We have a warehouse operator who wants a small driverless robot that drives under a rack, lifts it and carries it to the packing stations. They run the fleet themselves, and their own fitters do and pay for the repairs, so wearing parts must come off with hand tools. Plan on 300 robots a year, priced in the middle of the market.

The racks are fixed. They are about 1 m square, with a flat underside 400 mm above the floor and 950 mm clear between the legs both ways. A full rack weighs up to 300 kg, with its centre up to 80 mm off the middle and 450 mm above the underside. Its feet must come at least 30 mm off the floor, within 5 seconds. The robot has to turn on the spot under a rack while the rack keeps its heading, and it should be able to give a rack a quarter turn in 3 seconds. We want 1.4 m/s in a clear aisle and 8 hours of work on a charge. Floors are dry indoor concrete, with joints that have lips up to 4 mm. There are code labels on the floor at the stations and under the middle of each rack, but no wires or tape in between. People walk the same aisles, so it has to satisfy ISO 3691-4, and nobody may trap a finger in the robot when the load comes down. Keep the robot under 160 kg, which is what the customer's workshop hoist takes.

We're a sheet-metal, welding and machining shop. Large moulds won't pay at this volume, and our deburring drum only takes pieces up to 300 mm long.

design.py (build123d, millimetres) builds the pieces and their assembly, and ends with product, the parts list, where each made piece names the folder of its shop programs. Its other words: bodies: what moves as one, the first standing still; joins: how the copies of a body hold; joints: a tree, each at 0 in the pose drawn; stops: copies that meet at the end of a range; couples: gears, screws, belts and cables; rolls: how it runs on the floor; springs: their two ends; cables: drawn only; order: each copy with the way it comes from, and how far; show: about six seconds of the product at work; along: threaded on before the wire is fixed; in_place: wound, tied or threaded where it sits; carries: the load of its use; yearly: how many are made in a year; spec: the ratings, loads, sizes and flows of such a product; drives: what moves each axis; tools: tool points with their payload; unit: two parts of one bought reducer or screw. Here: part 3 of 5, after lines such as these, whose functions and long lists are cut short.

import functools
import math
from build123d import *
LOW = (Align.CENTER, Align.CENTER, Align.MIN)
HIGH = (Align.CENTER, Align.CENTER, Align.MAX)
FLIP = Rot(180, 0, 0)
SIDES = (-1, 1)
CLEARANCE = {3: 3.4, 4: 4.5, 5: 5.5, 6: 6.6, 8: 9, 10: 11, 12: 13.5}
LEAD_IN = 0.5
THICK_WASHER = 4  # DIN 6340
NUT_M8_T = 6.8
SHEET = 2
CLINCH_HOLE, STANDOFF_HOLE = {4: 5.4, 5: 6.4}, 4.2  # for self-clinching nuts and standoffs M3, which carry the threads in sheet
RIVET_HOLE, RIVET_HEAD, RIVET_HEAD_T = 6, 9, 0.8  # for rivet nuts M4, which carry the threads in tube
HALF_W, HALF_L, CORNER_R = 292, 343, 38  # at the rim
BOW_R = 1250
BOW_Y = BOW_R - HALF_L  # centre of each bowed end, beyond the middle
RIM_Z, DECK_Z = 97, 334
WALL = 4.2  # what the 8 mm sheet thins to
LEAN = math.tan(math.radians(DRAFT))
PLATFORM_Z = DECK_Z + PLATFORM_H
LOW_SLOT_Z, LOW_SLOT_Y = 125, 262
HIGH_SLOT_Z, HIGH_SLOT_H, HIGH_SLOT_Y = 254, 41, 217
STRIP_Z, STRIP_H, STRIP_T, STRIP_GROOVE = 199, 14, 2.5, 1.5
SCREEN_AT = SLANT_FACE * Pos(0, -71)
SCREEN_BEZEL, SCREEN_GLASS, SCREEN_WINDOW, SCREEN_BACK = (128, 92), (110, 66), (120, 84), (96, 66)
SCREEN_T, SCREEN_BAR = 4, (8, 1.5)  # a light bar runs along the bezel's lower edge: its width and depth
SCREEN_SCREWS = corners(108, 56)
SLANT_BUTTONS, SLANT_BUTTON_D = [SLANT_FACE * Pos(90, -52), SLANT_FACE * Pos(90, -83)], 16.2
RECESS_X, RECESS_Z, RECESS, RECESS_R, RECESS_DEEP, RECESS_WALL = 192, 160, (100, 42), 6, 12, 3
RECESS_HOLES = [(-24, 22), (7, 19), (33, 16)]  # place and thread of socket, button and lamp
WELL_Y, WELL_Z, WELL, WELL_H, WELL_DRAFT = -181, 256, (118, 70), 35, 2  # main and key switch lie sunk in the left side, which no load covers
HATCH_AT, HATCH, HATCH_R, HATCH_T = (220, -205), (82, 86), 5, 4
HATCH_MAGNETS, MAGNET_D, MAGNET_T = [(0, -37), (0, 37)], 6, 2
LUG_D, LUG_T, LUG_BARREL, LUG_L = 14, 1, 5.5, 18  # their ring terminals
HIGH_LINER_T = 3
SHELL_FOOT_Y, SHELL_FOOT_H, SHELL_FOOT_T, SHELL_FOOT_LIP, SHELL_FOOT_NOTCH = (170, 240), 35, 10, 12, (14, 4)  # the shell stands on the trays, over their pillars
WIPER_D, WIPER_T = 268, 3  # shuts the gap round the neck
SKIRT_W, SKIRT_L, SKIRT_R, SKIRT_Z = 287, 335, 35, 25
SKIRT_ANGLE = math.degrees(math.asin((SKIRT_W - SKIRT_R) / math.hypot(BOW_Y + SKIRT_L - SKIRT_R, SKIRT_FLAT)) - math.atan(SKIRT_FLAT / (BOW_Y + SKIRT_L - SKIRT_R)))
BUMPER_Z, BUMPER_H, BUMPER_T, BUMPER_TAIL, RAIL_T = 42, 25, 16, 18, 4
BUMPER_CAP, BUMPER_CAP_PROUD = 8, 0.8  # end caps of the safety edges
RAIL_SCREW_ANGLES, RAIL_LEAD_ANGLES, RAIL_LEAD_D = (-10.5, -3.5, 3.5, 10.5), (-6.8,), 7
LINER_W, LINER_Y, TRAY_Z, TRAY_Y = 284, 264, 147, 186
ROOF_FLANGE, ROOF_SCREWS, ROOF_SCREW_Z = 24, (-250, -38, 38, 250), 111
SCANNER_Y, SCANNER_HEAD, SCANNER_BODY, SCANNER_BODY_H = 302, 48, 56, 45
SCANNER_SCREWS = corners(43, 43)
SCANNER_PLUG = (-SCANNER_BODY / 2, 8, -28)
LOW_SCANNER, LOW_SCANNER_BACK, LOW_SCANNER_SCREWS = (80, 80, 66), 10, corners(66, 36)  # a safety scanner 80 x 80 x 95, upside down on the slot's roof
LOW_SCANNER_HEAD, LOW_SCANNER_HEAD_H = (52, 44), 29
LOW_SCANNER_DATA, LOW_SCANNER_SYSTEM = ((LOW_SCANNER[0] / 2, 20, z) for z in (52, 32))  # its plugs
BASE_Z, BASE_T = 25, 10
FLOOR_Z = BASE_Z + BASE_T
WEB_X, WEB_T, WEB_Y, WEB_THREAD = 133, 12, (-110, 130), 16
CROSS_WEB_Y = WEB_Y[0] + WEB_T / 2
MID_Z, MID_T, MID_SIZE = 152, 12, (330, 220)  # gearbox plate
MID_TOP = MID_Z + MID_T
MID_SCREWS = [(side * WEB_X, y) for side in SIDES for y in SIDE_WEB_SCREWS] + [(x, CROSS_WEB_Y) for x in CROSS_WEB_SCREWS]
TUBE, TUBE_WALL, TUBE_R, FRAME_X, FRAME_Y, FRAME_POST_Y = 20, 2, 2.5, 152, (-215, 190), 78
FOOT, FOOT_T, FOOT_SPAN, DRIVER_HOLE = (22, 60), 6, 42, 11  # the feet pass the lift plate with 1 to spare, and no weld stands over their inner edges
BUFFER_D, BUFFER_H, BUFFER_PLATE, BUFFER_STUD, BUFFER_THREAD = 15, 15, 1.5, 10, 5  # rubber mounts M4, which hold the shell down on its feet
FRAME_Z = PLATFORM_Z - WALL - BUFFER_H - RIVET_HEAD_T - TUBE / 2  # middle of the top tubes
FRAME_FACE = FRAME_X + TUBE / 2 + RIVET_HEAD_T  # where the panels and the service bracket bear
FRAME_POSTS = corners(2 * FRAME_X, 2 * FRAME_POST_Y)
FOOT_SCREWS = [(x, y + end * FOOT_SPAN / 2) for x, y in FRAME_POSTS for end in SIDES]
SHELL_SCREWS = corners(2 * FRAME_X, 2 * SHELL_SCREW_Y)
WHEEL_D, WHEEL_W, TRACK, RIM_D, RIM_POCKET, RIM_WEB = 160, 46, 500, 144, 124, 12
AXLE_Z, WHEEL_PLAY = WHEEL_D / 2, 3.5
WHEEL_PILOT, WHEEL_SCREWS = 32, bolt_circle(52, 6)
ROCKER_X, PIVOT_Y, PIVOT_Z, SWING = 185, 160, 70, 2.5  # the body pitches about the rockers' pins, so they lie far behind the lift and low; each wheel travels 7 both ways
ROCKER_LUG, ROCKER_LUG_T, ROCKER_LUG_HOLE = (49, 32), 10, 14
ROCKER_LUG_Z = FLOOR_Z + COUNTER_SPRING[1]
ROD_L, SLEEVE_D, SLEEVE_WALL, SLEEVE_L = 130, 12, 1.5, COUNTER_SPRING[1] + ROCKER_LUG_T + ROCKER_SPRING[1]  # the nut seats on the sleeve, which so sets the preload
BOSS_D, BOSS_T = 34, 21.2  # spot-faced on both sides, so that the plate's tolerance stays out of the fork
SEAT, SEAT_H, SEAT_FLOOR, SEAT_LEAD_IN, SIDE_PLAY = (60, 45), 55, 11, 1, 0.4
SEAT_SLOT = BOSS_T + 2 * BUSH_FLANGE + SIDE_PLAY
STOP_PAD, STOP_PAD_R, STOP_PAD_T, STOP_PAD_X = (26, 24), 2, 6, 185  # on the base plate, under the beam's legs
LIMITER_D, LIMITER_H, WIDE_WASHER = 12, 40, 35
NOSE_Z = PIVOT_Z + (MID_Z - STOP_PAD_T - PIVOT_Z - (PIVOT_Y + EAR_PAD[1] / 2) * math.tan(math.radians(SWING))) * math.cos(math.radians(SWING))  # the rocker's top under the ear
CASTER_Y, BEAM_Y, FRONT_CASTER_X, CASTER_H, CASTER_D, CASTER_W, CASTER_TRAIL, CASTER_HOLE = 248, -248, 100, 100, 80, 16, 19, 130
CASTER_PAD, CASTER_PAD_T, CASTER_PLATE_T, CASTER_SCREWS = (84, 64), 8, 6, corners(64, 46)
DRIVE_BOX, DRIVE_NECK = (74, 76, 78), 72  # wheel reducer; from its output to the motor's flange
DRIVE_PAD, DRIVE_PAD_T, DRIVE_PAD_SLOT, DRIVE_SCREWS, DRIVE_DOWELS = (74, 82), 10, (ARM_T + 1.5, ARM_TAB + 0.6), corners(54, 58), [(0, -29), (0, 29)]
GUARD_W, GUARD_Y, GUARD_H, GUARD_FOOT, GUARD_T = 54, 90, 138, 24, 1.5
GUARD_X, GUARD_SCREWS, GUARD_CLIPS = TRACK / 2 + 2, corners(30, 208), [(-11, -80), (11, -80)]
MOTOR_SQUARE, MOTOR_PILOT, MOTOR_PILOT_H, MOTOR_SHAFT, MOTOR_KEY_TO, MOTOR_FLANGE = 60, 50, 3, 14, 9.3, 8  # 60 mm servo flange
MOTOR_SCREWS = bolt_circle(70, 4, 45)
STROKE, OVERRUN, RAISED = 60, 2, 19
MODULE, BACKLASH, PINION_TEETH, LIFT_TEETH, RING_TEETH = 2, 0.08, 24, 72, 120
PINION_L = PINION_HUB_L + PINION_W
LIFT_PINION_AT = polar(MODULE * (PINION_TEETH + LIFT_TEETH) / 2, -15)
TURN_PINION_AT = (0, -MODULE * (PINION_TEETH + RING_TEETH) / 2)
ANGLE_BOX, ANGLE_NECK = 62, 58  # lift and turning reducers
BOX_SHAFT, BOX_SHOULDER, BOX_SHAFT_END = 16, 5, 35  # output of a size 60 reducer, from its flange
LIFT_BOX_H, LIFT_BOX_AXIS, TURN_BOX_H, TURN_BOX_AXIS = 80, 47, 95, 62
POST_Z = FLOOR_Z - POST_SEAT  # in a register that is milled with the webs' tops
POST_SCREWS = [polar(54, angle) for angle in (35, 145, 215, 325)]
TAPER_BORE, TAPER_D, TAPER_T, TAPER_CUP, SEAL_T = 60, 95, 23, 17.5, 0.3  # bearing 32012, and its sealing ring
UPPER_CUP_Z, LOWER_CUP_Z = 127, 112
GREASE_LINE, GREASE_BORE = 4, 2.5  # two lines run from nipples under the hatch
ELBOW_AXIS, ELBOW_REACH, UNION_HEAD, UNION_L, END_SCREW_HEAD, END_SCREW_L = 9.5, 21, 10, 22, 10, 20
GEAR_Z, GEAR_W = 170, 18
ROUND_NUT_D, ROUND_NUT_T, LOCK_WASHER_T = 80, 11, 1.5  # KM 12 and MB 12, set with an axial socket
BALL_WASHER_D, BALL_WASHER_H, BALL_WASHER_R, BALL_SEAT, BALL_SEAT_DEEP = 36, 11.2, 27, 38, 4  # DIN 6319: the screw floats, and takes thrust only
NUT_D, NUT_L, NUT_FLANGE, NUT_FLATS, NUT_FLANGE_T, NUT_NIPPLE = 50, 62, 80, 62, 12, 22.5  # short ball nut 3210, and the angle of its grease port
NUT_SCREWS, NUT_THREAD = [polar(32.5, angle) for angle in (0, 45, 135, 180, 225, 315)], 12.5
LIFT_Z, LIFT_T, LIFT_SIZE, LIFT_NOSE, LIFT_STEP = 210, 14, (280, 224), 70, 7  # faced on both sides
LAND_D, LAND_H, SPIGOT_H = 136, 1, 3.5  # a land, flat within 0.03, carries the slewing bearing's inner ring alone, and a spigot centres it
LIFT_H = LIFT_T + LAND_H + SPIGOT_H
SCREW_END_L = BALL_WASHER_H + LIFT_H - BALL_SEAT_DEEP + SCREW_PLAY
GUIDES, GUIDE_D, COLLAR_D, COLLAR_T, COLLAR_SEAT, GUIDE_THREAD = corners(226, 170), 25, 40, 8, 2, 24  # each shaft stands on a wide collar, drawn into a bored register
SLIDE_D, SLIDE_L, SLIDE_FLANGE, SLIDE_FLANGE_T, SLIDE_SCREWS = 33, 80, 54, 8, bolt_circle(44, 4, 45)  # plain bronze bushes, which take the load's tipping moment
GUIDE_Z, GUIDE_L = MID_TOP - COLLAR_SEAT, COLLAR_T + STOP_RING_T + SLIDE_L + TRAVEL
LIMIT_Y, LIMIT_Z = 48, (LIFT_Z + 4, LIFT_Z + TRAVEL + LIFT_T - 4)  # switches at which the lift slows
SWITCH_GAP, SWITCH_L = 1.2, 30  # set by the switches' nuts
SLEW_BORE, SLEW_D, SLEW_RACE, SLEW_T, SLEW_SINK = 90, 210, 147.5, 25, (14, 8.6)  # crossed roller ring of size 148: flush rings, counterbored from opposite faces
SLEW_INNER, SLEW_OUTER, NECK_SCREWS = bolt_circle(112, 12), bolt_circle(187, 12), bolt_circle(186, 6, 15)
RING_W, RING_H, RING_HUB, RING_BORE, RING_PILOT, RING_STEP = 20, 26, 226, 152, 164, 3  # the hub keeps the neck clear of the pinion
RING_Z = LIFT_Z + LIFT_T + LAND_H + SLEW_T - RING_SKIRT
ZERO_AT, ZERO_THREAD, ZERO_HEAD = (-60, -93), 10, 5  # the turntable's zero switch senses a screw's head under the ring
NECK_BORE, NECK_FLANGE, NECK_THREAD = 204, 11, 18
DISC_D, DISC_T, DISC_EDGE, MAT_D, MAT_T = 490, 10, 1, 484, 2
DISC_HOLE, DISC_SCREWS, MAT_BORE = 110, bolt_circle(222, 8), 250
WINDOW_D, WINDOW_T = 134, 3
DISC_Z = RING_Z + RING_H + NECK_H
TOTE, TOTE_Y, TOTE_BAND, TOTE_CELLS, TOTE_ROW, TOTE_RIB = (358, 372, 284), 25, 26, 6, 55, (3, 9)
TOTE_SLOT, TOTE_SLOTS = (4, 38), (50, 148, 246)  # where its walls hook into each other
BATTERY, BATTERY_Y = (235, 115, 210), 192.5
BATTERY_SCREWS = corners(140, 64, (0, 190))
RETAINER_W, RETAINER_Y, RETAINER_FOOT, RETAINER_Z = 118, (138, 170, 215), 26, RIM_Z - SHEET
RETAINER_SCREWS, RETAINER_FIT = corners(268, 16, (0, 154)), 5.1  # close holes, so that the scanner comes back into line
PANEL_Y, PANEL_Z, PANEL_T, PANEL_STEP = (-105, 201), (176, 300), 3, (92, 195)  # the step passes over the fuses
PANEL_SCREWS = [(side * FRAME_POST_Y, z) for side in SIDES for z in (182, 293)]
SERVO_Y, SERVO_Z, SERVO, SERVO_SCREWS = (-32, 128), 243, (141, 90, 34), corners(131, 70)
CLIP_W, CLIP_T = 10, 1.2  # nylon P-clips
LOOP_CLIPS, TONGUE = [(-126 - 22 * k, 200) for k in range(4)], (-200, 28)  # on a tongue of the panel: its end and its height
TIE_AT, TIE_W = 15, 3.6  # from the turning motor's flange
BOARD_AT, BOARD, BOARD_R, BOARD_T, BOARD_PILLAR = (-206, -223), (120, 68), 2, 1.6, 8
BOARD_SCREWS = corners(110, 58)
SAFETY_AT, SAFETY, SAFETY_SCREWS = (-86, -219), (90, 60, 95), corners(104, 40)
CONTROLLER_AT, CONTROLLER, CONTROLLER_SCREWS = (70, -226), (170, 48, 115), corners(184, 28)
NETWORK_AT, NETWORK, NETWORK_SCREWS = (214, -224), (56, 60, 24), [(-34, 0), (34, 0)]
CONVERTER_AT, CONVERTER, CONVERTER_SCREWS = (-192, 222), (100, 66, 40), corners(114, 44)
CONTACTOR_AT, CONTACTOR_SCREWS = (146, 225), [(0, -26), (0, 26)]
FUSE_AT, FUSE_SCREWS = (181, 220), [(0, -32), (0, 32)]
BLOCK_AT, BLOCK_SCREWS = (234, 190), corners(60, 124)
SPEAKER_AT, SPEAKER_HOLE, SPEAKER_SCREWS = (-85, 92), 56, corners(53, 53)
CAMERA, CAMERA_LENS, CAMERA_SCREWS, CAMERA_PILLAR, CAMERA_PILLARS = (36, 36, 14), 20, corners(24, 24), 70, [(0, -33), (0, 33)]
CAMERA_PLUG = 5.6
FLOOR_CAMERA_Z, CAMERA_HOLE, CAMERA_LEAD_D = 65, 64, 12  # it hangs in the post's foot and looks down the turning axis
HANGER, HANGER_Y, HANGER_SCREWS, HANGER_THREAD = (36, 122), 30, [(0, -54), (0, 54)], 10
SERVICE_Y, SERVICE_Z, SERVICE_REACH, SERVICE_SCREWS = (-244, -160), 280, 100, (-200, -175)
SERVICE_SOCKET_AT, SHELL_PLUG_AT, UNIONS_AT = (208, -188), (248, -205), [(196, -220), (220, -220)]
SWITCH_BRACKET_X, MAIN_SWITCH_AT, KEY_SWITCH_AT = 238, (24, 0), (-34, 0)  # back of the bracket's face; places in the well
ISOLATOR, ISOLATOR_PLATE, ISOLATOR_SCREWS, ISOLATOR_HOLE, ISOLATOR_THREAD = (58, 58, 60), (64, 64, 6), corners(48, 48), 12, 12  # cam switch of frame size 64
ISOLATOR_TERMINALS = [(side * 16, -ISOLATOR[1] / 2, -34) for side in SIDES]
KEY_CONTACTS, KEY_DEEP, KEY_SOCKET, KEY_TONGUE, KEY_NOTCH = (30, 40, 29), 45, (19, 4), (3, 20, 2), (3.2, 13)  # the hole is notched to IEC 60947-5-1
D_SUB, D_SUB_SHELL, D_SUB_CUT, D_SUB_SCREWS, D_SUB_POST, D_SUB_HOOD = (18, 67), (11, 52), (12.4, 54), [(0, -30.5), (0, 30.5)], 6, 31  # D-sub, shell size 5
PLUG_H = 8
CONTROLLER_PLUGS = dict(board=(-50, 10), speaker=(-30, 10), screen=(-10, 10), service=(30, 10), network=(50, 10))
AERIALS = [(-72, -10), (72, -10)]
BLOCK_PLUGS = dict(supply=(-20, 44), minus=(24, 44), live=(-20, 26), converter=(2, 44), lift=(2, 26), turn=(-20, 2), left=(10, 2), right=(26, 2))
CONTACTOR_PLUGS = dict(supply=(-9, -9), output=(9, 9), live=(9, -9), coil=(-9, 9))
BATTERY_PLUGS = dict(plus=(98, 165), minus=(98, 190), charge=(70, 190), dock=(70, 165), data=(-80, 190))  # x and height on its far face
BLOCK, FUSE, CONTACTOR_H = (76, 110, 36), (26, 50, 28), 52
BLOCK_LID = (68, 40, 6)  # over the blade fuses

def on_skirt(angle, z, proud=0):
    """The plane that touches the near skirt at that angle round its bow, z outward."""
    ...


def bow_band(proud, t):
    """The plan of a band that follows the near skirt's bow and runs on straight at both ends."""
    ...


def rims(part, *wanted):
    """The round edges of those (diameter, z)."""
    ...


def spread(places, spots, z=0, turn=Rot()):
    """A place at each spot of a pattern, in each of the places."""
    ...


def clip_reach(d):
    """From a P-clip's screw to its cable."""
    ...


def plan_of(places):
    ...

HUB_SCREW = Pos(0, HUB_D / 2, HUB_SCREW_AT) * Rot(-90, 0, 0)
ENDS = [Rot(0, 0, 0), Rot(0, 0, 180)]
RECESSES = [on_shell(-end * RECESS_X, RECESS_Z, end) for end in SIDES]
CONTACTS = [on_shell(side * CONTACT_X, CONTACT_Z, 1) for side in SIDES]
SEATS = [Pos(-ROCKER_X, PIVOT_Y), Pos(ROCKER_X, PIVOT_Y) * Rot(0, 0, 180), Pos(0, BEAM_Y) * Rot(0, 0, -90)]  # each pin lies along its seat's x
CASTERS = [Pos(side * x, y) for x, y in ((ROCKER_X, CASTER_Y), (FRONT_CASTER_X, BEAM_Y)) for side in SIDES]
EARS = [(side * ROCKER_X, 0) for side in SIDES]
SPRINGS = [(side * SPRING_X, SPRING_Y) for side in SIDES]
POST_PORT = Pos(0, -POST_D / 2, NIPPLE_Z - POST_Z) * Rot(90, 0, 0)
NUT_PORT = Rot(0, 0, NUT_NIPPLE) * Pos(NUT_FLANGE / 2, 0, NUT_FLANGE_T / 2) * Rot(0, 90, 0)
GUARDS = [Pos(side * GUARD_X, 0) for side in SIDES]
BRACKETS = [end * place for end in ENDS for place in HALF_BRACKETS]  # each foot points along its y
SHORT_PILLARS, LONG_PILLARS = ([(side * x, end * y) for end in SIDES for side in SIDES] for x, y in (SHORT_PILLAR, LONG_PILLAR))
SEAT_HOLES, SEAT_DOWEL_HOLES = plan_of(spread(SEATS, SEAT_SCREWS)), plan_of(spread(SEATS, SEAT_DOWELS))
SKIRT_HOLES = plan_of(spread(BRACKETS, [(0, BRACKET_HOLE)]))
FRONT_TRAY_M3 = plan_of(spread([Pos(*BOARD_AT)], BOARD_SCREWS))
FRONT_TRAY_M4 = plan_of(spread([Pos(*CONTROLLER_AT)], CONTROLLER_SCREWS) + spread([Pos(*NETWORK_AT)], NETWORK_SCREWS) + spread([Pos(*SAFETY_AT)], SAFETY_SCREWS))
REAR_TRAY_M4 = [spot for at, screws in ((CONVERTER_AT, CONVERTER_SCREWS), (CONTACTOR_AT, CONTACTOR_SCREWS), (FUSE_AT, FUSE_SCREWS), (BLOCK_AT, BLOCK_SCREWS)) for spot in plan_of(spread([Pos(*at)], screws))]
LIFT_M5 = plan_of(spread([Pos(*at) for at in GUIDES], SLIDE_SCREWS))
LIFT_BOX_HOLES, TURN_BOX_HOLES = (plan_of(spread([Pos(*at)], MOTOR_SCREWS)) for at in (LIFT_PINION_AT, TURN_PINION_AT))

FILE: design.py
def make_safety_edge():
    with BuildPart() as edge:
        with BuildSketch():
            add(bow_band(RAIL_T, BUMPER_T))
        extrude(amount=BUMPER_H / 2, both=True)
        nose = edge.edges().filter_by(lambda e: abs(e.center().Z) > 1 and (e @ 0.5 - Vector(0, BOW_Y)).length > BOW_Y + SKIRT_L + RAIL_T + BUMPER_T - 1)
        fillet(nose, BUMPER_T / 2)
        for side in SIDES:
            tail = on_skirt(side * SKIRT_ANGLE, 0, RAIL_T)
            with BuildSketch(Plane(tail.origin + tail.x_dir * side * (BUMPER_TAIL + 1), tail.z_dir, -side * tail.x_dir)) as cap:
                Rectangle(BUMPER_T + BUMPER_CAP_PROUD, BUMPER_H + 2 * BUMPER_CAP_PROUD, align=(Align.MIN, Align.CENTER))
                fillet(cap.vertices().group_by(Axis.X)[-1], BUMPER_T / 2 + BUMPER_CAP_PROUD)
            extrude(amount=BUMPER_CAP)
    return edge.part


def make_screen_case():
    with BuildPart() as case:
        with BuildSketch():
            RectangleRounded(*SCREEN_BEZEL, 3)
        extrude(amount=SCREEN_T)
        chamfer(case.edges().group_by(Axis.Z)[-1], 1.5)
        with Locations((0, -SCREEN_BEZEL[1] / 2, SCREEN_T)):
            Box(SCREEN_BEZEL[0], 2 * SCREEN_BAR[0], SCREEN_BAR[1], align=HIGH, mode=Mode.SUBTRACT)
        with BuildSketch():
            RectangleRounded(SCREEN_WINDOW[0] - 0.8, SCREEN_WINDOW[1] - 0.8, RECESS_R)
        extrude(amount=0.2 - WALL)
        with BuildSketch():
            RectangleRounded(*SCREEN_BACK, 3)
        extrude(amount=-24)
        with Locations((0, 3, SCREEN_T)):
            Box(*SCREEN_GLASS, 1.5, align=HIGH, mode=Mode.SUBTRACT)
        with Locations(*[(*spot, -WALL) for spot in SCREEN_SCREWS]):
            Cylinder(1.5, 5.5, align=LOW, mode=Mode.SUBTRACT)
        with Locations((-25, 0, -24)):  # plug
            Box(22, 12, 6, align=HIGH)
    return case.part


def make_screen_glass():
    with BuildPart() as glass:
        with Locations((0, 3, SCREEN_T - 1.5)):
            Box(*SCREEN_GLASS, 1.2, align=LOW)
    return glass.part


def make_screen_bar():
    wide, deep = SCREEN_BAR
    with BuildPart() as bar:
        with BuildSketch(Plane.XY.offset(SCREEN_T - deep)):
            RectangleRounded(*SCREEN_BEZEL, 3)
            with Locations((0, -SCREEN_BEZEL[1] / 2)):
                Rectangle(SCREEN_BEZEL[0], 2 * wide, mode=Mode.INTERSECT)
        extrude(amount=deep + 0.5)
        chamfer(bar.edges().group_by(Axis.Z)[-1], 0.5)
    return bar.part


def panel_part(size, head, proud, deep, cap=None):
    """A button, lamp or socket for a round hole: bezel on z = 0, threaded barrel and terminals below."""
    with BuildPart() as part:
        Cylinder(head / 2, proud, align=LOW)
        chamfer(rims(part, (head, proud)), min(1.5, proud / 3))
        if cap:
            with Locations((0, 0, proud)):
                Cylinder(cap[0] / 2, cap[1], align=LOW)
            fillet(rims(part, (cap[0], proud + cap[1])), cap[1] / 2.5)
        Cylinder(size / 2, 14, align=HIGH)
        Cylinder(size / 2 - 1.5, deep, align=HIGH)
    return part.part


def make_charging_socket():
    """Its rubber flap hangs on a hinge at the top, and is lifted by a tab."""
    with BuildPart() as socket:
        add(panel_part(22, 33, 5, 30, (30, 7)))
        with Locations(Pos(0, 16.5, 7) * Rot(0, 90, 0)):
            Cylinder(3, 11)
        with BuildSketch(Plane.XY.offset(7)):
            with Locations((0, -15)):
                RectangleRounded(12, 9, 3)
        extrude(amount=2)
    return socket.part


def make_stop_button():
    """A mushroom head on a stem."""
    with BuildPart() as button:
        add(panel_part(19, 23, 3, 30))
        Cylinder(6, 10, align=LOW)
        with Locations((0, 0, 10)):
            Cylinder(10, 6, align=LOW)
        fillet(rims(button, (20, 16)), 3)
    return button.part


def make_main_switch():
    """Its body lies behind z = 0; the cables enter from below."""
    with BuildPart() as switch:
        Box(*ISOLATOR, align=HIGH)
        chamfer(switch.edges().filter_by(Axis.Z), 2)
        Box(6, 6, 20, align=LOW)  # shaft
        with Locations(*ISOLATOR_SCREWS):
            Cylinder(2, ISOLATOR_THREAD, align=HIGH, mode=Mode.SUBTRACT)
        with Locations(*ISOLATOR_TERMINALS):
            Box(14, 2 * PLUG_H, 14)
    return switch.part


def make_main_switch_handle():
    with BuildPart() as handle:
        with BuildSketch():
            RectangleRounded(*ISOLATOR_PLATE[:2], 4)
            with Locations(*ISOLATOR_SCREWS):
                Circle(CLEARANCE[4] / 2, mode=Mode.SUBTRACT)
        extrude(amount=ISOLATOR_PLATE[2])
        with Locations((0, 0, ISOLATOR_PLATE[2])):
            Cylinder(19, 8, align=LOW)
            Box(12, 44, 26, align=LOW)
        fillet(handle.edges().group_by(Axis.Z)[-1], 2)
        Box(6.1, 6.1, 16, align=LOW, mode=Mode.SUBTRACT)
    return handle.part


def make_key_switch():
    with BuildPart() as switch:
        add(panel_part(22, 30, 9, KEY_DEEP - KEY_CONTACTS[2] + KEY_SOCKET[1], (19, 2)))
        with Locations((0, 0, KEY_CONTACTS[2] - KEY_DEEP - KEY_SOCKET[1])):  # takes the contact block's tongue
            Box(*KEY_TONGUE, align=LOW, mode=Mode.SUBTRACT)
        Box(KEY_NOTCH[0] - 0.3, KEY_NOTCH[1] - 0.3, RECESS_WALL + SHEET - 0.5, align=(Align.CENTER, Align.MIN, Align.MAX))  # keeps it from turning
    return switch.part


def make_key_contacts():
    with BuildPart() as contacts:
        with Locations((0, 0, KEY_CONTACTS[2] - KEY_DEEP)):
            Box(*KEY_CONTACTS, align=HIGH)
            Hole(KEY_SOCKET[0] / 2, KEY_SOCKET[1])
            with Locations((0, 0, -KEY_SOCKET[1])):
                Box(*KEY_TONGUE, align=LOW)
    return contacts.part


def make_navigation_scanner():
    """Hangs under a plate at z = 0, with its optics through it; the plug is on -x."""
    head = HIGH_SLOT_H + 4
    with BuildPart() as unit:
        with BuildSketch():
            RectangleRounded(SCANNER_BODY, SCANNER_BODY, 4)
        extrude(amount=-SCANNER_BODY_H)
        Cylinder(SCANNER_HEAD / 2, head, align=LOW)
        fillet(rims(unit, (SCANNER_HEAD, head)), 3)
        with Locations(*SCANNER_SCREWS):
            Cylinder(1.5, 8, align=HIGH, mode=Mode.SUBTRACT)
        with Locations(Pos(SCANNER_PLUG) * Rot(0, -90, 0)):
            Cylinder(7, 10, align=LOW)
    return unit.part


def make_low_scanner():
    """Stands on the slot's roof at z = 0, with its optics down through it; the plugs are on +x."""
    root, tip = LOW_SCANNER_HEAD
    with BuildPart() as unit:
        with BuildSketch():
            with Locations((0, LOW_SCANNER_BACK)):
                RectangleRounded(*LOW_SCANNER[:2], 6)
        extrude(amount=LOW_SCANNER[2])
        Cone(tip / 2, root / 2, LOW_SCANNER_HEAD_H, align=HIGH)
        fillet(rims(unit, (tip, -LOW_SCANNER_HEAD_H)), 2)
        with Locations(*LOW_SCANNER_SCREWS):
            Cylinder(2, 8, align=LOW, mode=Mode.SUBTRACT)
        with Locations(*[Pos(spot) * Rot(0, 90, 0) for spot in (LOW_SCANNER_DATA, LOW_SCANNER_SYSTEM)]):
            Cylinder(7, 10, align=LOW)
    return unit.part


def make_code_camera():
    with BuildPart() as camera:
        Box(*CAMERA, align=LOW)
        chamfer(camera.edges().filter_by(Axis.Z), 2)
        Cylinder(15, CAMERA[2] + 2, align=LOW)  # ring light
        Cylinder(8, CAMERA_LENS, align=LOW)
        with Locations(*CAMERA_SCREWS):
            Cylinder(1.5, 8, align=LOW, mode=Mode.SUBTRACT)
        with Locations(Pos(-CAMERA[0] / 2, 0, CAMERA[2] / 2) * Rot(0, -90, 0)):
            Cylinder(5, CAMERA_PLUG, align=LOW)
    return camera.part

def make_shell_socket():
    """Its flange lies under the service bracket, at z = 0."""
    with BuildPart() as socket:
        with BuildSketch():
            RectangleRounded(*D_SUB, 2)
            with Locations(*D_SUB_SCREWS):
                Circle(1.5, mode=Mode.SUBTRACT)
        extrude(amount=-4)
        with BuildSketch():
            RectangleRounded(*D_SUB_SHELL, 2)
        extrude(amount=SHEET + D_SUB_POST)
        Box(D_SUB[0], D_SUB_SHELL[1] + 2, 14, align=HIGH)
    return socket.part


def make_shell_plug():
    """z = 0 lies on the socket's posts."""
    with BuildPart() as hood:
        with BuildSketch():
            RectangleRounded(*D_SUB, 1)
            with Locations(*D_SUB_SCREWS):
                Circle(3.2 / 2, mode=Mode.SUBTRACT)
        extrude(amount=D_SUB_HOOD)
        with BuildSketch():
            RectangleRounded(D_SUB_SHELL[0] + 2, D_SUB_SHELL[1] + 2, 3)
            RectangleRounded(D_SUB_SHELL[0] + 0.2, D_SUB_SHELL[1] + 0.2, 2, mode=Mode.SUBTRACT)
        extrude(amount=1 - D_SUB_POST)
    return hood.part


def make_proximity_switch():
    with BuildPart() as switch:
        Cylinder(4, SWITCH_L, align=HIGH)
        chamfer(rims(switch, (8, 0)), LEAD_IN)
    return switch.part


def make_speaker():
    with BuildPart() as speaker:
        with BuildSketch():
            RectangleRounded(66, 66, 7)
            with Locations(*SPEAKER_SCREWS):
                Circle(CLEARANCE[4] / 2, mode=Mode.SUBTRACT)
        extrude(amount=3)
        Cone(31, 16, 20, align=LOW)
        Cylinder(21, 33, align=LOW)
        Cone(28, 9, 12, align=LOW, mode=Mode.SUBTRACT)
    return speaker.part


def make_battery():
    with BuildPart() as battery:
        Box(*BATTERY, align=LOW)
        fillet(battery.edges().filter_by(Axis.Y), 3)
        with Locations(*[(x, BATTERY[1] / 2, z) for x, z in BATTERY_PLUGS.values()]):
            Box(16, 2 * PLUG_H, 14)
        with Locations(*[(x, y - BATTERY_Y, BATTERY[2]) for x, y in BATTERY_SCREWS]):
            Cylinder(2.5, 10, align=HIGH, mode=Mode.SUBTRACT)
    return battery.part


def cased(size, screws, plugs, fins=0):
    """An electrical unit on a mounting flange, with keyed plugs on top."""
    length, width, height = size
    with BuildPart() as unit:
        with BuildSketch():
            RectangleRounded(max(length, 2 * max(x for x, _ in screws) + 10), max(width, 2 * max(y for _, y in screws) + 10), 2)
            with Locations(*screws):
                Circle(CLEARANCE[4] / 2, mode=Mode.SUBTRACT)
        extrude(amount=3)
        Box(*size, align=LOW)
        if fins:
            with Locations((0, 0, height / 2 + 3)):
                with GridLocations(length / (fins + 1), width, fins, 2):
                    Box(length / fins / 2, 6, height - 10, mode=Mode.SUBTRACT)
        with Locations(*[(x, y, height) for x, y in plugs]):
            Box(12, 10, PLUG_H, align=LOW)
    return unit.part


def make_controller():
    with BuildPart() as controller:
        add(cased(CONTROLLER, CONTROLLER_SCREWS, CONTROLLER_PLUGS.values(), fins=14))
        with Locations(*[(*spot, CONTROLLER[2]) for spot in AERIALS]):
            Cylinder(4.5, 46, align=LOW)
    return controller.part


def make_contactor():
    with BuildPart() as contactor:
        add(cased((36, 36, 6), CONTACTOR_SCREWS, [(0, 0)]))
        Cylinder(20, CONTACTOR_H, align=LOW)
        with Locations(*[(*spot, CONTACTOR_H) for spot in CONTACTOR_PLUGS.values()]):
            Cylinder(4.5, PLUG_H, align=LOW)
    return contactor.part


def make_distribution_block():
    with BuildPart() as block:
        add(cased(BLOCK, BLOCK_SCREWS, BLOCK_PLUGS.values()))
        with Locations((0, (BLOCK_LID[1] - BLOCK[1]) / 2 + 4, BLOCK[2])):
            Box(*BLOCK_LID, align=LOW)
    return block.part


def make_magnet():
    with BuildPart() as magnet:
        Cylinder(MAGNET_D / 2, MAGNET_T, align=LOW)
    return magnet.part


def make_contact_lug():
    with BuildPart() as lug:
        Cylinder(LUG_D / 2, LUG_T, align=LOW)
        Box(LUG_L - 6, LUG_BARREL, LUG_T, align=(Align.MIN, Align.CENTER, Align.MIN))
        with Locations(Pos(LUG_L, 0, LUG_BARREL / 2 - 0.2) * Rot(0, 90, 0)):
            Cylinder(LUG_BARREL / 2, 8, align=HIGH)
        Hole(8.4 / 2)
    return lug.part


def make_cable_bush():
    with BuildPart() as bush:
        Cylinder(RAIL_LEAD_D / 2 + 1.5, 1.5, align=LOW)
        Cylinder(RAIL_LEAD_D / 2, SHEET + RAIL_T - 0.5, align=HIGH)
        Hole(1.6)
    return bush.part


def cable_clip(d):
    """Its screw stands at the origin, and the cable runs along y."""
    with BuildPart() as clip:
        with BuildSketch(Plane.XZ):
            with Locations((CLIP_W / 2, 0)):
                Rectangle(clip_reach(d) + CLIP_W / 2, 2 * CLIP_T, align=(Align.MAX, Align.MIN))
            with Locations((-clip_reach(d), d / 2 + CLIP_T + 0.01)):
                Circle(d / 2 + CLIP_T)
                Circle(d / 2, mode=Mode.SUBTRACT)
        extrude(amount=CLIP_W / 2, both=True)
        Hole(2.2)
    return clip.part


def make_cable_tie():
    """Drawn tight round the turning motor, over two leads that lie on it."""
    side, flat = MOTOR_SQUARE / 2, MOTOR_SQUARE / 2 - 11
    half = [(flat, -side), (side, -flat), (side, flat), (flat, side + 4.2)]
    with BuildPart() as tie:
        with BuildSketch():
            inside = Polygon(*half, *[(-x, y) for x, y in half[::-1]], align=None)
            offset(amount=1.1)
            add(inside, mode=Mode.SUBTRACT)
        extrude(amount=TIE_W / 2, both=True)
    return tie.part


def make_tote():
    width, depth, height = TOTE
    rib, proud = TOTE_RIB
    with BuildPart() as tote:
        Box(width, depth, height, align=LOW)
        with Locations((0, 0, 6)):
            Box(width - 2 * proud - 6, depth - 2 * proud - 6, height, align=LOW, mode=Mode.SUBTRACT)
        for turn, span, out in ((0, width, depth), (90, depth, width), (180, width, depth), (270, depth, width)):
            cell = (span - 2 * proud - 2 * rib) / TOTE_CELLS
            with BuildSketch(Plane(Rot(0, 0, turn) * Plane.XZ.offset(out / 2).location)):
                for low in range(TOTE_BAND, height - rib, TOTE_ROW):
                    with Locations((0, low)):
                        with GridLocations(cell, 0, TOTE_CELLS, 1):
                            Rectangle(cell - rib, min(TOTE_ROW, height - low) - rib, align=(Align.CENTER, Align.MIN))
                if span == width:
                    with Locations(*[(side * (span - proud - rib) / 2, z) for side in SIDES for z in TOTE_SLOTS]):
                        Rectangle(*TOTE_SLOT)
            extrude(amount=-proud, mode=Mode.SUBTRACT)
    return tote.part


# ---------------------------------------------------------------- standard parts

@functools.cache
def screw(standard, size, length):
    """ISO 4762, ISO 7380, ISO 10642 or ISO 4026, with its socket."""
    cap = {3: 5.5, 4: 7, 5: 8.5, 6: 10, 8: 13, 10: 16, 12: 18}[size]
    key = {3: 2.5, 4: 3, 5: 4, 6: 5, 8: 6, 10: 8, 12: 10}[size] * {4762: 1, 4026: 0.65}.get(standard, 0.8)
    top = {4762: size, 7380: 0.55 * size, 10642: 0, 4026: 0}[standard]
    with BuildPart() as part:
        Cylinder(size / 2, length, align=HIGH)
        if standard == 4762:
            Cylinder(cap / 2, top, align=LOW)
        elif standard == 7380:
            Cylinder(0.95 * size, top, align=LOW)
            fillet(rims(part, (1.9 * size, top)), 0.85 * top)
        elif standard == 10642:
            Cone(size / 2, 1.12 * size, 0.62 * size, align=HIGH)
        with BuildSketch(Plane.XY.offset(top)):
            RegularPolygon(key / 2, 6, major_radius=False)
        extrude(amount=-0.45 * size, mode=Mode.SUBTRACT)
    return part.part


@functools.cache
def washer(bore, d, t):
    with BuildPart() as part:
        Cylinder(d / 2, t, align=LOW)
        Hole(bore / 2)
    return part.part


@functools.cache
def nut(size, flats, height):
    with BuildPart() as part:
        with BuildSketch():
            RegularPolygon(flats / 2, 6, major_radius=False)
            Circle(size / 2, mode=Mode.SUBTRACT)
        extrude(amount=height)
    return part.part


def make_rod_nut():
    """ISO 7040, M8."""
    with BuildPart() as part:
        add(nut(8, 13, NUT_M8_T))
        Cylinder(6, 9.2, align=LOW)
        Hole(4)
    return part.part


def make_tie_rod():
    with BuildPart() as rod:
        Cylinder(4, ROD_L, align=HIGH)
    return rod.part


@functools.cache
def clinch_nut(size):
    with BuildPart() as part:
        Cylinder({4: 7.9, 5: 8.7}[size] / 2, 2, align=LOW)
        Cylinder(CLINCH_HOLE[size] / 2, 0.9, align=HIGH)
        Hole(size / 2)
    return part.part


@functools.cache
def rivet_nut():
    """The collar that folds out behind the tube's wall is left off."""
    with BuildPart() as part:
        Cylinder(RIVET_HEAD / 2, RIVET_HEAD_T, align=LOW)
        Cylinder(RIVET_HOLE / 2, 9, align=HIGH)
        Hole(2)
        Cylinder(4.7 / 2, 8, mode=Mode.SUBTRACT)
    return part.part


@functools.cache
def dowel(d, length):
    with BuildPart() as part:
        Cylinder(d / 2, length, align=LOW)
        chamfer(part.edges().filter_by(GeomType.CIRCLE), 0.1 * d)
    return part.part


@functools.cache
def pillar(size, flats, height, stud):
    """A hexagon standoff with a stud below and a thread above."""
    with BuildPart() as part:
        with BuildSketch():
            RegularPolygon(flats / 2, 6, major_radius=False)
        extrude(amount=height)
        Cylinder(size / 2, stud, align=HIGH)
        with Locations((0, 0, height)):
            Cylinder(size / 2, min(height - 1.5, 12), align=HIGH, mode=Mode.SUBTRACT)
    return part.part


def make_buffer_foot():
    with BuildPart() as foot:
        Cylinder(BUFFER_D / 2 - 0.3, BUFFER_PLATE, align=LOW)
        Cylinder(2, BUFFER_STUD, align=HIGH)
    return foot.part


def make_buffer_head():
    with BuildPart() as head:
        with Locations((0, 0, BUFFER_H)):
            Cylinder(BUFFER_D / 2 - 0.3, BUFFER_PLATE, align=HIGH)
            Cylinder(3.1, BUFFER_THREAD + 1, align=HIGH)
            Hole(2, BUFFER_THREAD)
    return head.part


def make_buffer_rubber():
    with BuildPart() as rubber:
        with Locations((0, 0, BUFFER_H / 2)):
            Cylinder(BUFFER_D / 2, BUFFER_H - 2 * BUFFER_PLATE)
        with Locations((0, 0, BUFFER_H)):
            Hole(3.1, BUFFER_THREAD + 1)
    return rubber.part


# ---------------------------------------------------------------- where each copy stands

X, Y, Z = Vector(1, 0, 0), Vector(0, 1, 0), Vector(0, 0, 1)


def facing(origin, way, up):
    """A place with its z along way and its y up."""
    return Plane(origin, up.cross(way), way).location


def moved(places, step):
    return [Location(place) * step for place in places]


def standing(spots, z, turn=Rot()):
    return spread([Pos()], spots, z, turn)


def pinion_drive(at, z, turn, axis, plugs):
    """Places of a reducer, its motor, its output and its pinion; the pinion stands half a tooth round, to mesh."""
    box = Pos(*at, z) * Rot(0, 0, turn)
    output = Pos(*at, z) * Rot(0, 0, 180 / PINION_TEETH)
    return box, facing((box * Pos(0, ANGLE_NECK, -axis)).position, -Y.rotate(Axis.Z, turn), plugs), output, output * Pos(0, 0, BOX_SHOULDER)


def shell_foot_place(side, end):
    """Flat on the leaning wall, with its inner edge on the tray."""
    up, z = Vector(-side * LEAN, 0, 1).normalized(), TRAY_Z + SHELL_FOOT_T * LEAN / 2
    return facing((side * (HALF_W - WALL - (z - RIM_Z) * LEAN - SHELL_FOOT_T / 2), 0, z), (end * Y).cross(up), up)


PLATE_Z = LIFT_Z + RAISED
PLATE_TOP, LAND_Z, SPIGOT_Z, LOAD_Z = PLATE_Z + LIFT_T, PLATE_Z + LIFT_T + LAND_H, PLATE_Z + LIFT_H, DISC_Z + RAISED + DISC_T
NUT_Z, SCREW_Z, NECK_Z = GEAR_Z + GEAR_W, PLATE_Z + BALL_SEAT_DEEP - BALL_WASHER_H, RING_Z + RAISED + RING_H
LIFT_BOX, LIFT_MOTOR, LIFT_OUTPUT, LIFT_PINION = pinion_drive(LIFT_PINION_AT, MID_Z, 0, LIFT_BOX_AXIS, -X)
TURN_BOX, TURN_MOTOR, TURN_OUTPUT, TURN_PINION = pinion_drive(TURN_PINION_AT, PLATE_Z + LIFT_STEP, 90, TURN_BOX_AXIS, Z)
WHEEL_BOXES = [facing((side * (ROCKER_X + DRIVE_BOX[0] / 2), 0, AXLE_Z), side * X, -Y) for side in SIDES]
WHEEL_MOTORS = [facing((side * ROCKER_X, -DRIVE_NECK, AXLE_Z), Y, Z) for side in SIDES]
LIFT_ROTOR, TURN_ROTOR = moved([LIFT_MOTOR, TURN_MOTOR], Rot(0, 0, 90))  # the lift's set screw faces the floor
WHEELS = [facing((side * (TRACK - WHEEL_W) / 2, 0, AXLE_Z), side * X, -Y) for side in SIDES]
DRIVE_PADS = standing([(side * ROCKER_X, 0) for side in SIDES], AXLE_Z + DRIVE_BOX[2] / 2)
PIVOTS = moved(SEATS, Pos(0, 0, PIVOT_Z) * Rot(0, 90, 0))  # z along the pin, away from its screw
SWIVELS = standing(plan_of(CASTERS), CASTER_H)
TAPERS = [Pos(0, 0, UPPER_CUP_Z), Pos(0, 0, LOWER_CUP_Z) * FLIP]
PANELS = [facing((side * (FRAME_FACE + PANEL_T / 2), 0, 0), X, Z) for side in SIDES]
PANEL_X = FRAME_FACE + PANEL_T  # outer face
SERVOS = [facing((side * PANEL_X, y, SERVO_Z), side * X, Z) for side in SIDES for y in SERVO_Y]
LIMITS = [facing((-LIFT_SIZE[0] / 2 - SWITCH_GAP, LIMIT_Y, z), X, Z) for z in LIMIT_Z]
ZERO_SWITCH = Pos(*ZERO_AT, RING_Z + RAISED - ZERO_HEAD - SWITCH_GAP)
CAMERAS = [Pos(0, 0, FLOOR_CAMERA_Z) * FLIP, Pos(0, 0, SPIGOT_Z + CAMERA_PILLAR + SHEET)]
LOW_SCANNERS = moved(ENDS, Pos(0, -SCANNER_Y, LOW_SLOT_Z + SHEET))
HIGH_SCANNER = Pos(0, SCANNER_Y, FLOOR_Z + BATTERY[2])
NEAR_PARTS, FAR_PARTS = ([Location(recess) * Pos(x, 0, -RECESS_DEEP) for x, _ in RECESS_HOLES] for recess in RECESSES)
BEHIND_RECESS, BEHIND_SHELL, UNDER_SHEET = (Pos(0, 0, -t) * FLIP for t in (RECESS_WALL, WALL, SHEET))
SERVICE_SOCKET, SHELL_SOCKET, *UNIONS = standing([SERVICE_SOCKET_AT, SHELL_PLUG_AT, *UNIONS_AT], SERVICE_Z + SHEET)
SWITCH_BRACKET = facing((-SWITCH_BRACKET_X, WELL_Y, WELL_Z), -X, Z)
MAIN_SWITCH = SWITCH_BRACKET * Pos(*MAIN_SWITCH_AT)
MAIN_HANDLE, KEY_SWITCH = spread([SWITCH_BRACKET], [MAIN_SWITCH_AT, KEY_SWITCH_AT], SHEET + RECESS_WALL)
END_SCREW = Pos(0, 0, SCREW_Z + SCREW_END_L + THICK_WASHER)
ELBOWS = [Pos(0, 0, POST_Z) * POST_PORT, END_SCREW * Pos(0, 0, END_SCREW_HEAD)]
SHELL_PLUG = SHELL_SOCKET * Pos(0, 0, D_SUB_POST)
BUFFERS = standing(SHELL_SCREWS, FRAME_Z + TUBE / 2 + RIVET_HEAD_T)
BOARD_PLACE = Pos(*BOARD_AT, TRAY_Z + BOARD_PILLAR)
SAFETY_PLACE, CONTROLLER_PLACE, NETWORK_PLACE, CONVERTER_PLACE, CONTACTOR_PLACE, FUSE_PLACE, BLOCK_PLACE = standing([SAFETY_AT, CONTROLLER_AT, NETWORK_AT, CONVERTER_AT, CONTACTOR_AT, FUSE_AT, BLOCK_AT], TRAY_Z)
CONTACT_WASHERS = moved(CONTACTS, BEHIND_SHELL * Pos(0, 0, 12 ** 2 / (2 * BOW_R)))  # their rims bear on the bow
LUGS = [place * Pos(0, 0, 2 + NUT_M8_T) * Rot(0, 0, 180 * k) for k, place in enumerate(CONTACT_WASHERS)]
GUARD_CLIP_SEATS = [Pos(side * (GUARD_X + x), y, FLOOR_Z + GUARD_H + GUARD_T) * Rot(0, 0, 90 - 90 * side) for side in SIDES for x, y in GUARD_CLIPS]
LOOP_CLIP_SEATS = [facing((side * PANEL_X, y, z), side * X, Z) for side, spots in zip(SIDES, (LOOP_CLIPS, LOOP_CLIPS[:1])) for y, z in spots]
CLIPS = list(zip((6, 4, 6, 4, 3, 4, 6, 4, GREASE_LINE), GUARD_CLIP_SEATS + LOOP_CLIP_SEATS))  # diameter of the cable, and seat
HATCH_PLACE = Pos(*HATCH_AT, DECK_Z - WALL)

PLACES = {
    # chassis
    "Base plate": [Pos(0, 0, BASE_Z)],
    "Side web": [facing((side * WEB_X, 0, FLOOR_Z), X, Z) for side in SIDES],
    "Cross web": [facing((0, CROSS_WEB_Y, FLOOR_Z), -Y, Z)],
    "Frame foot": standing(FRAME_POSTS, MID_TOP),
    "Frame post": [Pos(x, y, MID_TOP + FOOT_T) * Rot(0, 0, 180 * (x < 0)) for x, y in FRAME_POSTS],
    "Frame rail": [facing((side * FRAME_X, 0, FRAME_Z), Y, -Z) for side in SIDES],
    "Frame cross rail": [facing((0, FRAME_Y[0] + TUBE / 2 + 3, FRAME_Z), X, Z)],
    "Panel rivet nut": [facing((side * (FRAME_X + TUBE / 2), y, z), side * X, Z) for side in SIDES for y, z in PANEL_SCREWS],
    "Shell rivet nut": standing(SHELL_SCREWS, FRAME_Z + TUBE / 2),
    "Service rivet nut": [facing((side * (FRAME_X + TUBE / 2), y, FRAME_Z), side * X, Z) for side in SIDES for y in SERVICE_SCREWS],
    "Foot screw": standing(FOOT_SCREWS, MID_TOP + FOOT_T),
    # suspension
    "Pivot seat": moved(SEATS, Pos(0, 0, FLOOR_Z)),
    "Stop pad": standing([(side * STOP_PAD_X, BEAM_Y) for side in SIDES], FLOOR_Z),
    "Ear pad": standing(EARS, MID_Z - STOP_PAD_T) + standing(EARS, MID_TOP),
    "Limiter sleeve": standing(EARS, NOSE_Z),
    "Limiter washer": standing(EARS, NOSE_Z + LIMITER_H),
    "Limiter screw": standing(EARS, NOSE_Z + LIMITER_H + THICK_WASHER),
    "Seat dowel": standing(SEAT_DOWEL_HOLES, FLOOR_Z - 7),
    "Seat screw": standing(SEAT_HOLES, BASE_Z, FLIP),
    "Pivot pin": moved(PIVOTS, Pos(0, 0, -SEAT_SLOT / 2)),
    "Pin washer": moved(PIVOTS, FLIP * Pos(0, 0, SEAT[0] / 2)),
    "Pin screw": moved(PIVOTS, FLIP * Pos(0, 0, SEAT[0] / 2 + THICK_WASHER)),
    "Pivot bush": [pivot * turn * Pos(0, 0, BOSS_T / 2) for pivot in PIVOTS for turn in (Rot(), FLIP)],
    "Rocker arm": [facing((side * ROCKER_X, PIVOT_Y, PIVOT_Z), X, Z) for side in SIDES],
    "Rocker lug": [Pos(x, y, ROCKER_LUG_Z) * Rot(0, 0, 180 * (x < 0)) for x, y in SPRINGS],
    "Tie rod": standing(SPRINGS, BASE_Z + ROD_L),
    "Rod sleeve": standing(SPRINGS, FLOOR_Z),
    "Counter spring": standing(SPRINGS, FLOOR_Z),
    "Rocker spring": standing(SPRINGS, ROCKER_LUG_Z + ROCKER_LUG_T),
    "Rod washer": standing(SPRINGS, FLOOR_Z + SLEEVE_L),
    "Rod nut": standing(SPRINGS, FLOOR_Z + SLEEVE_L + THICK_WASHER),
    "Caster beam": [facing((0, BEAM_Y, PIVOT_Z), -Y, Z)],
    "Drive pad": DRIVE_PADS,
    "Drive dowel": spread(DRIVE_PADS, DRIVE_DOWELS, -7),
    "Caster pad": moved(CASTERS, Pos(0, 0, CASTER_H)),
    "Caster plate": moved(CASTERS, Pos(0, 0, CASTER_H)),
    "Caster fork": SWIVELS,
    "Caster wheel": [swivel * facing((side * 6, CASTER_TRAIL, CASTER_D / 2 - CASTER_H), side * X, Z) for swivel in SWIVELS for side in SIDES],
    "Caster screw": spread(CASTERS, CASTER_SCREWS, CASTER_H - CASTER_PLATE_T, FLIP),
    # wheel drives
    "Wheel reducer": WHEEL_BOXES,
    "Wheel reducer input": WHEEL_MOTORS,
    "Wheel reducer output": WHEEL_BOXES,
    "Wheel motor": WHEEL_MOTORS,
    "Wheel motor rotor": WHEEL_MOTORS,
    "Wheel reducer screw": spread(DRIVE_PADS, DRIVE_SCREWS, DRIVE_PAD_T),
    "Motor screw": spread([*WHEEL_MOTORS, LIFT_MOTOR, TURN_MOTOR], MOTOR_SCREWS, -MOTOR_FLANGE, FLIP),
    "Hub screw": moved([*WHEEL_MOTORS, LIFT_ROTOR, TURN_ROTOR], HUB_SCREW),
    "Wheel rim": WHEELS,
    "Tyre": WHEELS,
    "Wheel screw": spread(WHEELS, WHEEL_SCREWS, RIM_WEB),
    "Wheel guard": moved(GUARDS, Pos(0, 0, FLOOR_Z)),
    "Guard screw": spread(GUARDS, GUARD_SCREWS, FLOOR_Z + GUARD_T),
    "Guard nut": moved(GUARD_CLIP_SEATS, Pos(0, 0, -GUARD_T) * FLIP),
    # lift
    "Lift post": [Pos(0, 0, POST_Z)],
    "Grease elbow": ELBOWS,
    "Post screw": standing(POST_SCREWS, BASE_Z, FLIP),
    "Taper cup": TAPERS,
    "Taper cone": TAPERS,
    "Bearing seal": moved(TAPERS, Pos(0, 0, TAPER_T)),
    "Lift spindle": [Pos(0, 0, GEAR_Z)],
    "Lock washer": [TAPERS[1] * Pos(0, 0, TAPER_T + SEAL_T)],
    "Spindle nut": [TAPERS[1] * Pos(0, 0, TAPER_T + SEAL_T + LOCK_WASHER_T)],
    "Gearbox plate": [Pos(0, 0, MID_Z)],
    "Gearbox plate screw": standing(MID_SCREWS, MID_TOP),
    "Lift reducer": [LIFT_BOX],
    "Lift reducer input": [LIFT_ROTOR],
    "Lift reducer output": [LIFT_OUTPUT],
    "Lift motor": [LIFT_MOTOR],
    "Lift motor rotor": [LIFT_ROTOR],
    "Lift reducer screw": standing(LIFT_BOX_HOLES, MID_TOP),
    "Pinion": [LIFT_PINION, TURN_PINION],
    "Pinion washer": moved([LIFT_PINION, TURN_PINION], Pos(0, 0, PINION_L)),
    "Pinion screw": moved([LIFT_PINION, TURN_PINION], Pos(0, 0, PINION_L + 1.5)),
    "Lift gear": [Pos(0, 0, GEAR_Z)],
    "Ball nut": [Pos(0, 0, NUT_Z)],
    "Port screw": [Pos(0, 0, NUT_Z) * NUT_PORT],
    "Ball nut screw": standing(NUT_SCREWS, NUT_Z + NUT_FLANGE_T),
    **{name: [Pos(0, 0, SCREW_Z)] for name in ("Ball screw", "Spherical washer", "Spherical seat")},
    "End washer": [Pos(0, 0, SCREW_Z + SCREW_END_L)],
    "End screw": [END_SCREW],
    "Guide shaft": standing(GUIDES, GUIDE_Z),
    "Collar screw": standing(GUIDES, MID_Z, FLIP),
    "Stop ring": standing(GUIDES, GUIDE_Z + COLLAR_T),
    "Guide washer": standing(GUIDES, GUIDE_Z + GUIDE_L),
    "Guide screw": standing(GUIDES, GUIDE_Z + GUIDE_L + THICK_WASHER),
    "Lift plate": [Pos(0, 0, PLATE_Z)],
    "Guide bush": standing(GUIDES, PLATE_Z),
    "Bush screw": standing(LIFT_M5, PLATE_Z - SLIDE_FLANGE_T, FLIP),
    # turntable
    "Turn reducer": [TURN_BOX],
    "Turn reducer input": [TURN_ROTOR],
    "Turn reducer output": [TURN_OUTPUT],
    "Turn motor": [TURN_MOTOR],
    "Turn motor rotor": [TURN_ROTOR],
    "Turn reducer screw": standing(TURN_BOX_HOLES, PLATE_TOP),
    "Slewing inner ring": [Pos(0, 0, LAND_Z)],
    "Slewing outer ring": [Pos(0, 0, LAND_Z)],
    "Slewing screw": standing(SLEW_INNER, LAND_Z + SLEW_T - SLEW_SINK[1]),
    "Ring screw": standing(SLEW_OUTER, LAND_Z + SLEW_SINK[1], FLIP),
    "Ring gear": [Pos(0, 0, RING_Z + RAISED)],
    "Zero screw": [Pos(*ZERO_AT, RING_Z + RAISED) * FLIP],
    "Neck": [Pos(0, 0, NECK_Z)],
    "Neck screw": standing(NECK_SCREWS, NECK_Z + NECK_FLANGE),
    "Load disc": [Pos(0, 0, LOAD_Z - DISC_T)],
    "Disc screw": standing(DISC_SCREWS, LOAD_Z),
    "Camera window": [Pos(0, 0, LOAD_Z - DISC_T - WINDOW_T)],
    "Grip mat": [Pos(0, 0, LOAD_Z)],
    "Tote": [Pos(0, TOTE_Y, LOAD_Z + MAT_T)],
    # skirts and liners
    "Skirt": moved(ENDS, Pos(0, 0, SKIRT_Z)),
    "Skirt bracket": moved(BRACKETS, Pos(0, 0, FLOOR_Z)),
    "Skirt nut": standing(SKIRT_HOLES, FLOOR_Z + SHEET),
    "Skirt screw": standing(SKIRT_HOLES, BASE_Z, FLIP),
    "Bumper rail": moved(ENDS, Pos(0, 0, BUMPER_Z)),
    "Rail screw": [end * Location(on_skirt(angle, BUMPER_Z, RAIL_T - 0.1)) for end in ENDS for angle in RAIL_SCREW_ANGLES],
    "Rail nut": [end * Location(on_skirt(angle, BUMPER_Z)) * UNDER_SHEET for end in ENDS for angle in RAIL_SCREW_ANGLES],
    "Cable bush": [end * Location(on_skirt(*RAIL_LEAD_ANGLES, BUMPER_Z)) * UNDER_SHEET for end in ENDS],
    "Safety edge": moved(ENDS, Pos(0, 0, BUMPER_Z)),
    "Short pillar": standing(SHORT_PILLARS + RETAINER_SCREWS, FLOOR_Z),
    "Long pillar": standing(LONG_PILLARS, FLOOR_Z),
    "Front liner": [Pos(0, 0, RIM_Z - SHEET)],
    "Rear liner": [Pos(0, 0, RIM_Z - SHEET)],
    "Slot roof": moved(ENDS, Pos(0, 0, LOW_SLOT_Z)),
    "Roof screw": [end * facing((x, -LINER_Y - 2 * SHEET, ROOF_SCREW_Z), -Y, Z) for end in ENDS for x in ROOF_SCREWS],
    "Roof nut": [end * facing((x, -LINER_Y, ROOF_SCREW_Z), Y, Z) for end in ENDS for x in ROOF_SCREWS],
    "Liner screw": standing(SHORT_PILLARS, RIM_Z) + standing(LONG_PILLARS, TRAY_Z),
    # sensors
    "Low scanner": LOW_SCANNERS,
    "Navigation scanner": [HIGH_SCANNER],
    "Low scanner screw": spread(LOW_SCANNERS, LOW_SCANNER_SCREWS, -SHEET, FLIP),
    "Scanner screw": spread([HIGH_SCANNER], SCANNER_SCREWS, SHEET),
    "Camera hanger": [Pos(0, 0, POST_Z - SHEET)],
    "Hanger screw": standing(HANGER_SCREWS, POST_Z - SHEET, FLIP),
    "Camera pillar": standing(CAMERA_PILLARS, SPIGOT_Z),
    "Camera plate": [Pos(0, 0, SPIGOT_Z + CAMERA_PILLAR)],
    "Camera plate screw": standing(CAMERA_PILLARS, SPIGOT_Z + CAMERA_PILLAR + SHEET),
    "Code camera": CAMERAS,
    "Camera screw": spread(CAMERAS, CAMERA_SCREWS, -SHEET, FLIP),
    "Proximity switch": [*LIMITS, ZERO_SWITCH],
    "Switch nut": [*(facing((-x, LIMIT_Y, z), way, Z) for x, way in ((PANEL_X, -X), (FRAME_FACE, X)) for z in LIMIT_Z), Pos(*ZERO_AT, PLATE_Z) * FLIP],
    "Speaker": [Pos(*SPEAKER_AT, FLOOR_Z)],
    "Speaker screw": spread([Pos(*SPEAKER_AT)], SPEAKER_SCREWS, FLOOR_Z + 3),
    # supply and control
    "Battery": [Pos(0, BATTERY_Y, FLOOR_Z)],

    "Battery retainer": [Pos(0, 0, RETAINER_Z)],
    "Retainer screw": standing(RETAINER_SCREWS, RETAINER_Z + SHEET) + standing(BATTERY_SCREWS, FLOOR_Z + BATTERY[2] + SHEET),
    "Drive panel": PANELS,
    "Panel screw": [facing((side * PANEL_X, y, z), side * X, Z) for side in SIDES for y, z in PANEL_SCREWS],
    "Servo drive": SERVOS,
    "Servo screw": spread(SERVOS, SERVO_SCREWS, 3),
    "Servo nut": spread(SERVOS, SERVO_SCREWS, -PANEL_T, FLIP),
    "Loop nut": moved(LOOP_CLIP_SEATS, Pos(0, 0, -PANEL_T) * FLIP),
    "Cable clip 3": [seat for d, seat in CLIPS if d == 3],
    "Cable clip 4": [seat for d, seat in CLIPS if d == 4],
    "Cable clip 6": [seat for d, seat in CLIPS if d == 6],
    "Clip screw": [seat * Pos(0, 0, 2 * CLIP_T) for _, seat in CLIPS],
    "Cable tie": [TURN_MOTOR * Pos(0, 0, -TIE_AT)],
    "IO board": [BOARD_PLACE],
    "Board pillar": standing(FRONT_TRAY_M3, TRAY_Z - SHEET),
    "Board screw": spread([BOARD_PLACE], BOARD_SCREWS, BOARD_T),
    "Controller": [CONTROLLER_PLACE],
    "Safety controller": [SAFETY_PLACE],
    "Network switch": [NETWORK_PLACE],
    "Front tray screw": standing(FRONT_TRAY_M4, TRAY_Z + 3),
    "Front tray nut": standing(FRONT_TRAY_M4, TRAY_Z - SHEET, FLIP),
    "Converter": [CONVERTER_PLACE],
    "Contactor": [CONTACTOR_PLACE],
    "Main fuse": [FUSE_PLACE],
    "Distribution block": [BLOCK_PLACE],
    "Rear tray screw": standing(REAR_TRAY_M4, TRAY_Z + 3),
    "Rear tray nut": standing(REAR_TRAY_M4, TRAY_Z - SHEET, FLIP),
    "Service bracket": [Pos(FRAME_FACE, 0, SERVICE_Z)],
    "Service screw": [facing((side * (FRAME_FACE + SHEET), y, FRAME_Z), side * X, Z) for side in SIDES for y in SERVICE_SCREWS],
    "Switch bracket": [SWITCH_BRACKET],
    "Switch well": [SWITCH_BRACKET * Pos(0, 0, SHEET)],
    "Main switch": [MAIN_SWITCH],
    "Main switch handle": [MAIN_HANDLE],
    "Main switch screw": spread([MAIN_HANDLE], ISOLATOR_SCREWS, ISOLATOR_PLATE[2]),
    "Key switch": [KEY_SWITCH],
    "Key contacts": [KEY_SWITCH],
    "Grease union": UNIONS,
    "Union nut": moved(UNIONS, UNDER_SHEET),
    "Grease nipple": moved(UNIONS, Pos(0, 0, UNION_HEAD)),
    "Service socket": [SERVICE_SOCKET],
    "Shell socket": [SHELL_SOCKET * Pos(0, 0, -SHEET)],
    "Socket post": spread([SHELL_SOCKET], D_SUB_SCREWS),
    "Shell plug": [SHELL_PLUG],
    "Plug screw": spread([SHELL_PLUG], D_SUB_SCREWS, D_SUB_HOOD),
    # shell
    "Shell": [Pos()],
    "Shell foot": [shell_foot_place(side, end) for side in SIDES for end in SIDES],
    **{name: BUFFERS for name in ("Buffer foot", "Buffer rubber", "Buffer head")},
    "Neck wiper": [Pos(0, 0, PLATFORM_Z - WALL - WIPER_T)],
    "Shell screw": standing(SHELL_SCREWS, PLATFORM_Z),
    "High liner": [Pos(0, 0, HIGH_SLOT_Z - HIGH_LINER_T)],
    "Hatch": [HATCH_PLACE],
    "Hatch frame": [HATCH_PLACE * Pos(0, 0, -HATCH_T)],
    "Magnet": spread([HATCH_PLACE], HATCH_MAGNETS, -MAGNET_T) + spread([HATCH_PLACE], HATCH_MAGNETS),
    "Light strip": [Pos(0, 0, STRIP_Z)],
    "Screen case": [Location(SCREEN_AT)],
    "Screen glass": [Location(SCREEN_AT)],
    "Screen bar": [Location(SCREEN_AT)],
    "Screen clamp": [Location(SCREEN_AT) * BEHIND_SHELL],
    "Screen screw": spread([SCREEN_AT], SCREEN_SCREWS, -WALL - SHEET, FLIP),
    "Start button": [Location(SLANT_BUTTONS[0])],
    "Mode button": [Location(SLANT_BUTTONS[1])],
    "Button recess": [Location(recess) for recess in RECESSES],
    "Charging socket": NEAR_PARTS[:1],
    "Stop button": NEAR_PARTS[1:2],
    "Emergency stop": FAR_PARTS[:1],
    "Reset button": FAR_PARTS[1:2],
    "Status lamp": [NEAR_PARTS[2], FAR_PARTS[2]],
    "Panel nut M22": [*moved([NEAR_PARTS[0], FAR_PARTS[0]], BEHIND_RECESS), KEY_SWITCH * Pos(0, 0, -RECESS_WALL) * UNDER_SHEET],
    "Panel nut M19": moved([NEAR_PARTS[1], FAR_PARTS[1]], BEHIND_RECESS),
    "Panel nut M16": [*moved([NEAR_PARTS[2], FAR_PARTS[2]], BEHIND_RECESS), *moved(SLANT_BUTTONS, BEHIND_SHELL), SERVICE_SOCKET * UNDER_SHEET],
    "Charging contact": [Location(contact) for contact in CONTACTS],
    "Contact washer": CONTACT_WASHERS,
    "Contact nut": moved(CONTACT_WASHERS, Pos(0, 0, 2)),
    "Contact lug": LUGS,
    "Lug nut": moved(LUGS, Pos(0, 0, LUG_T)),
}
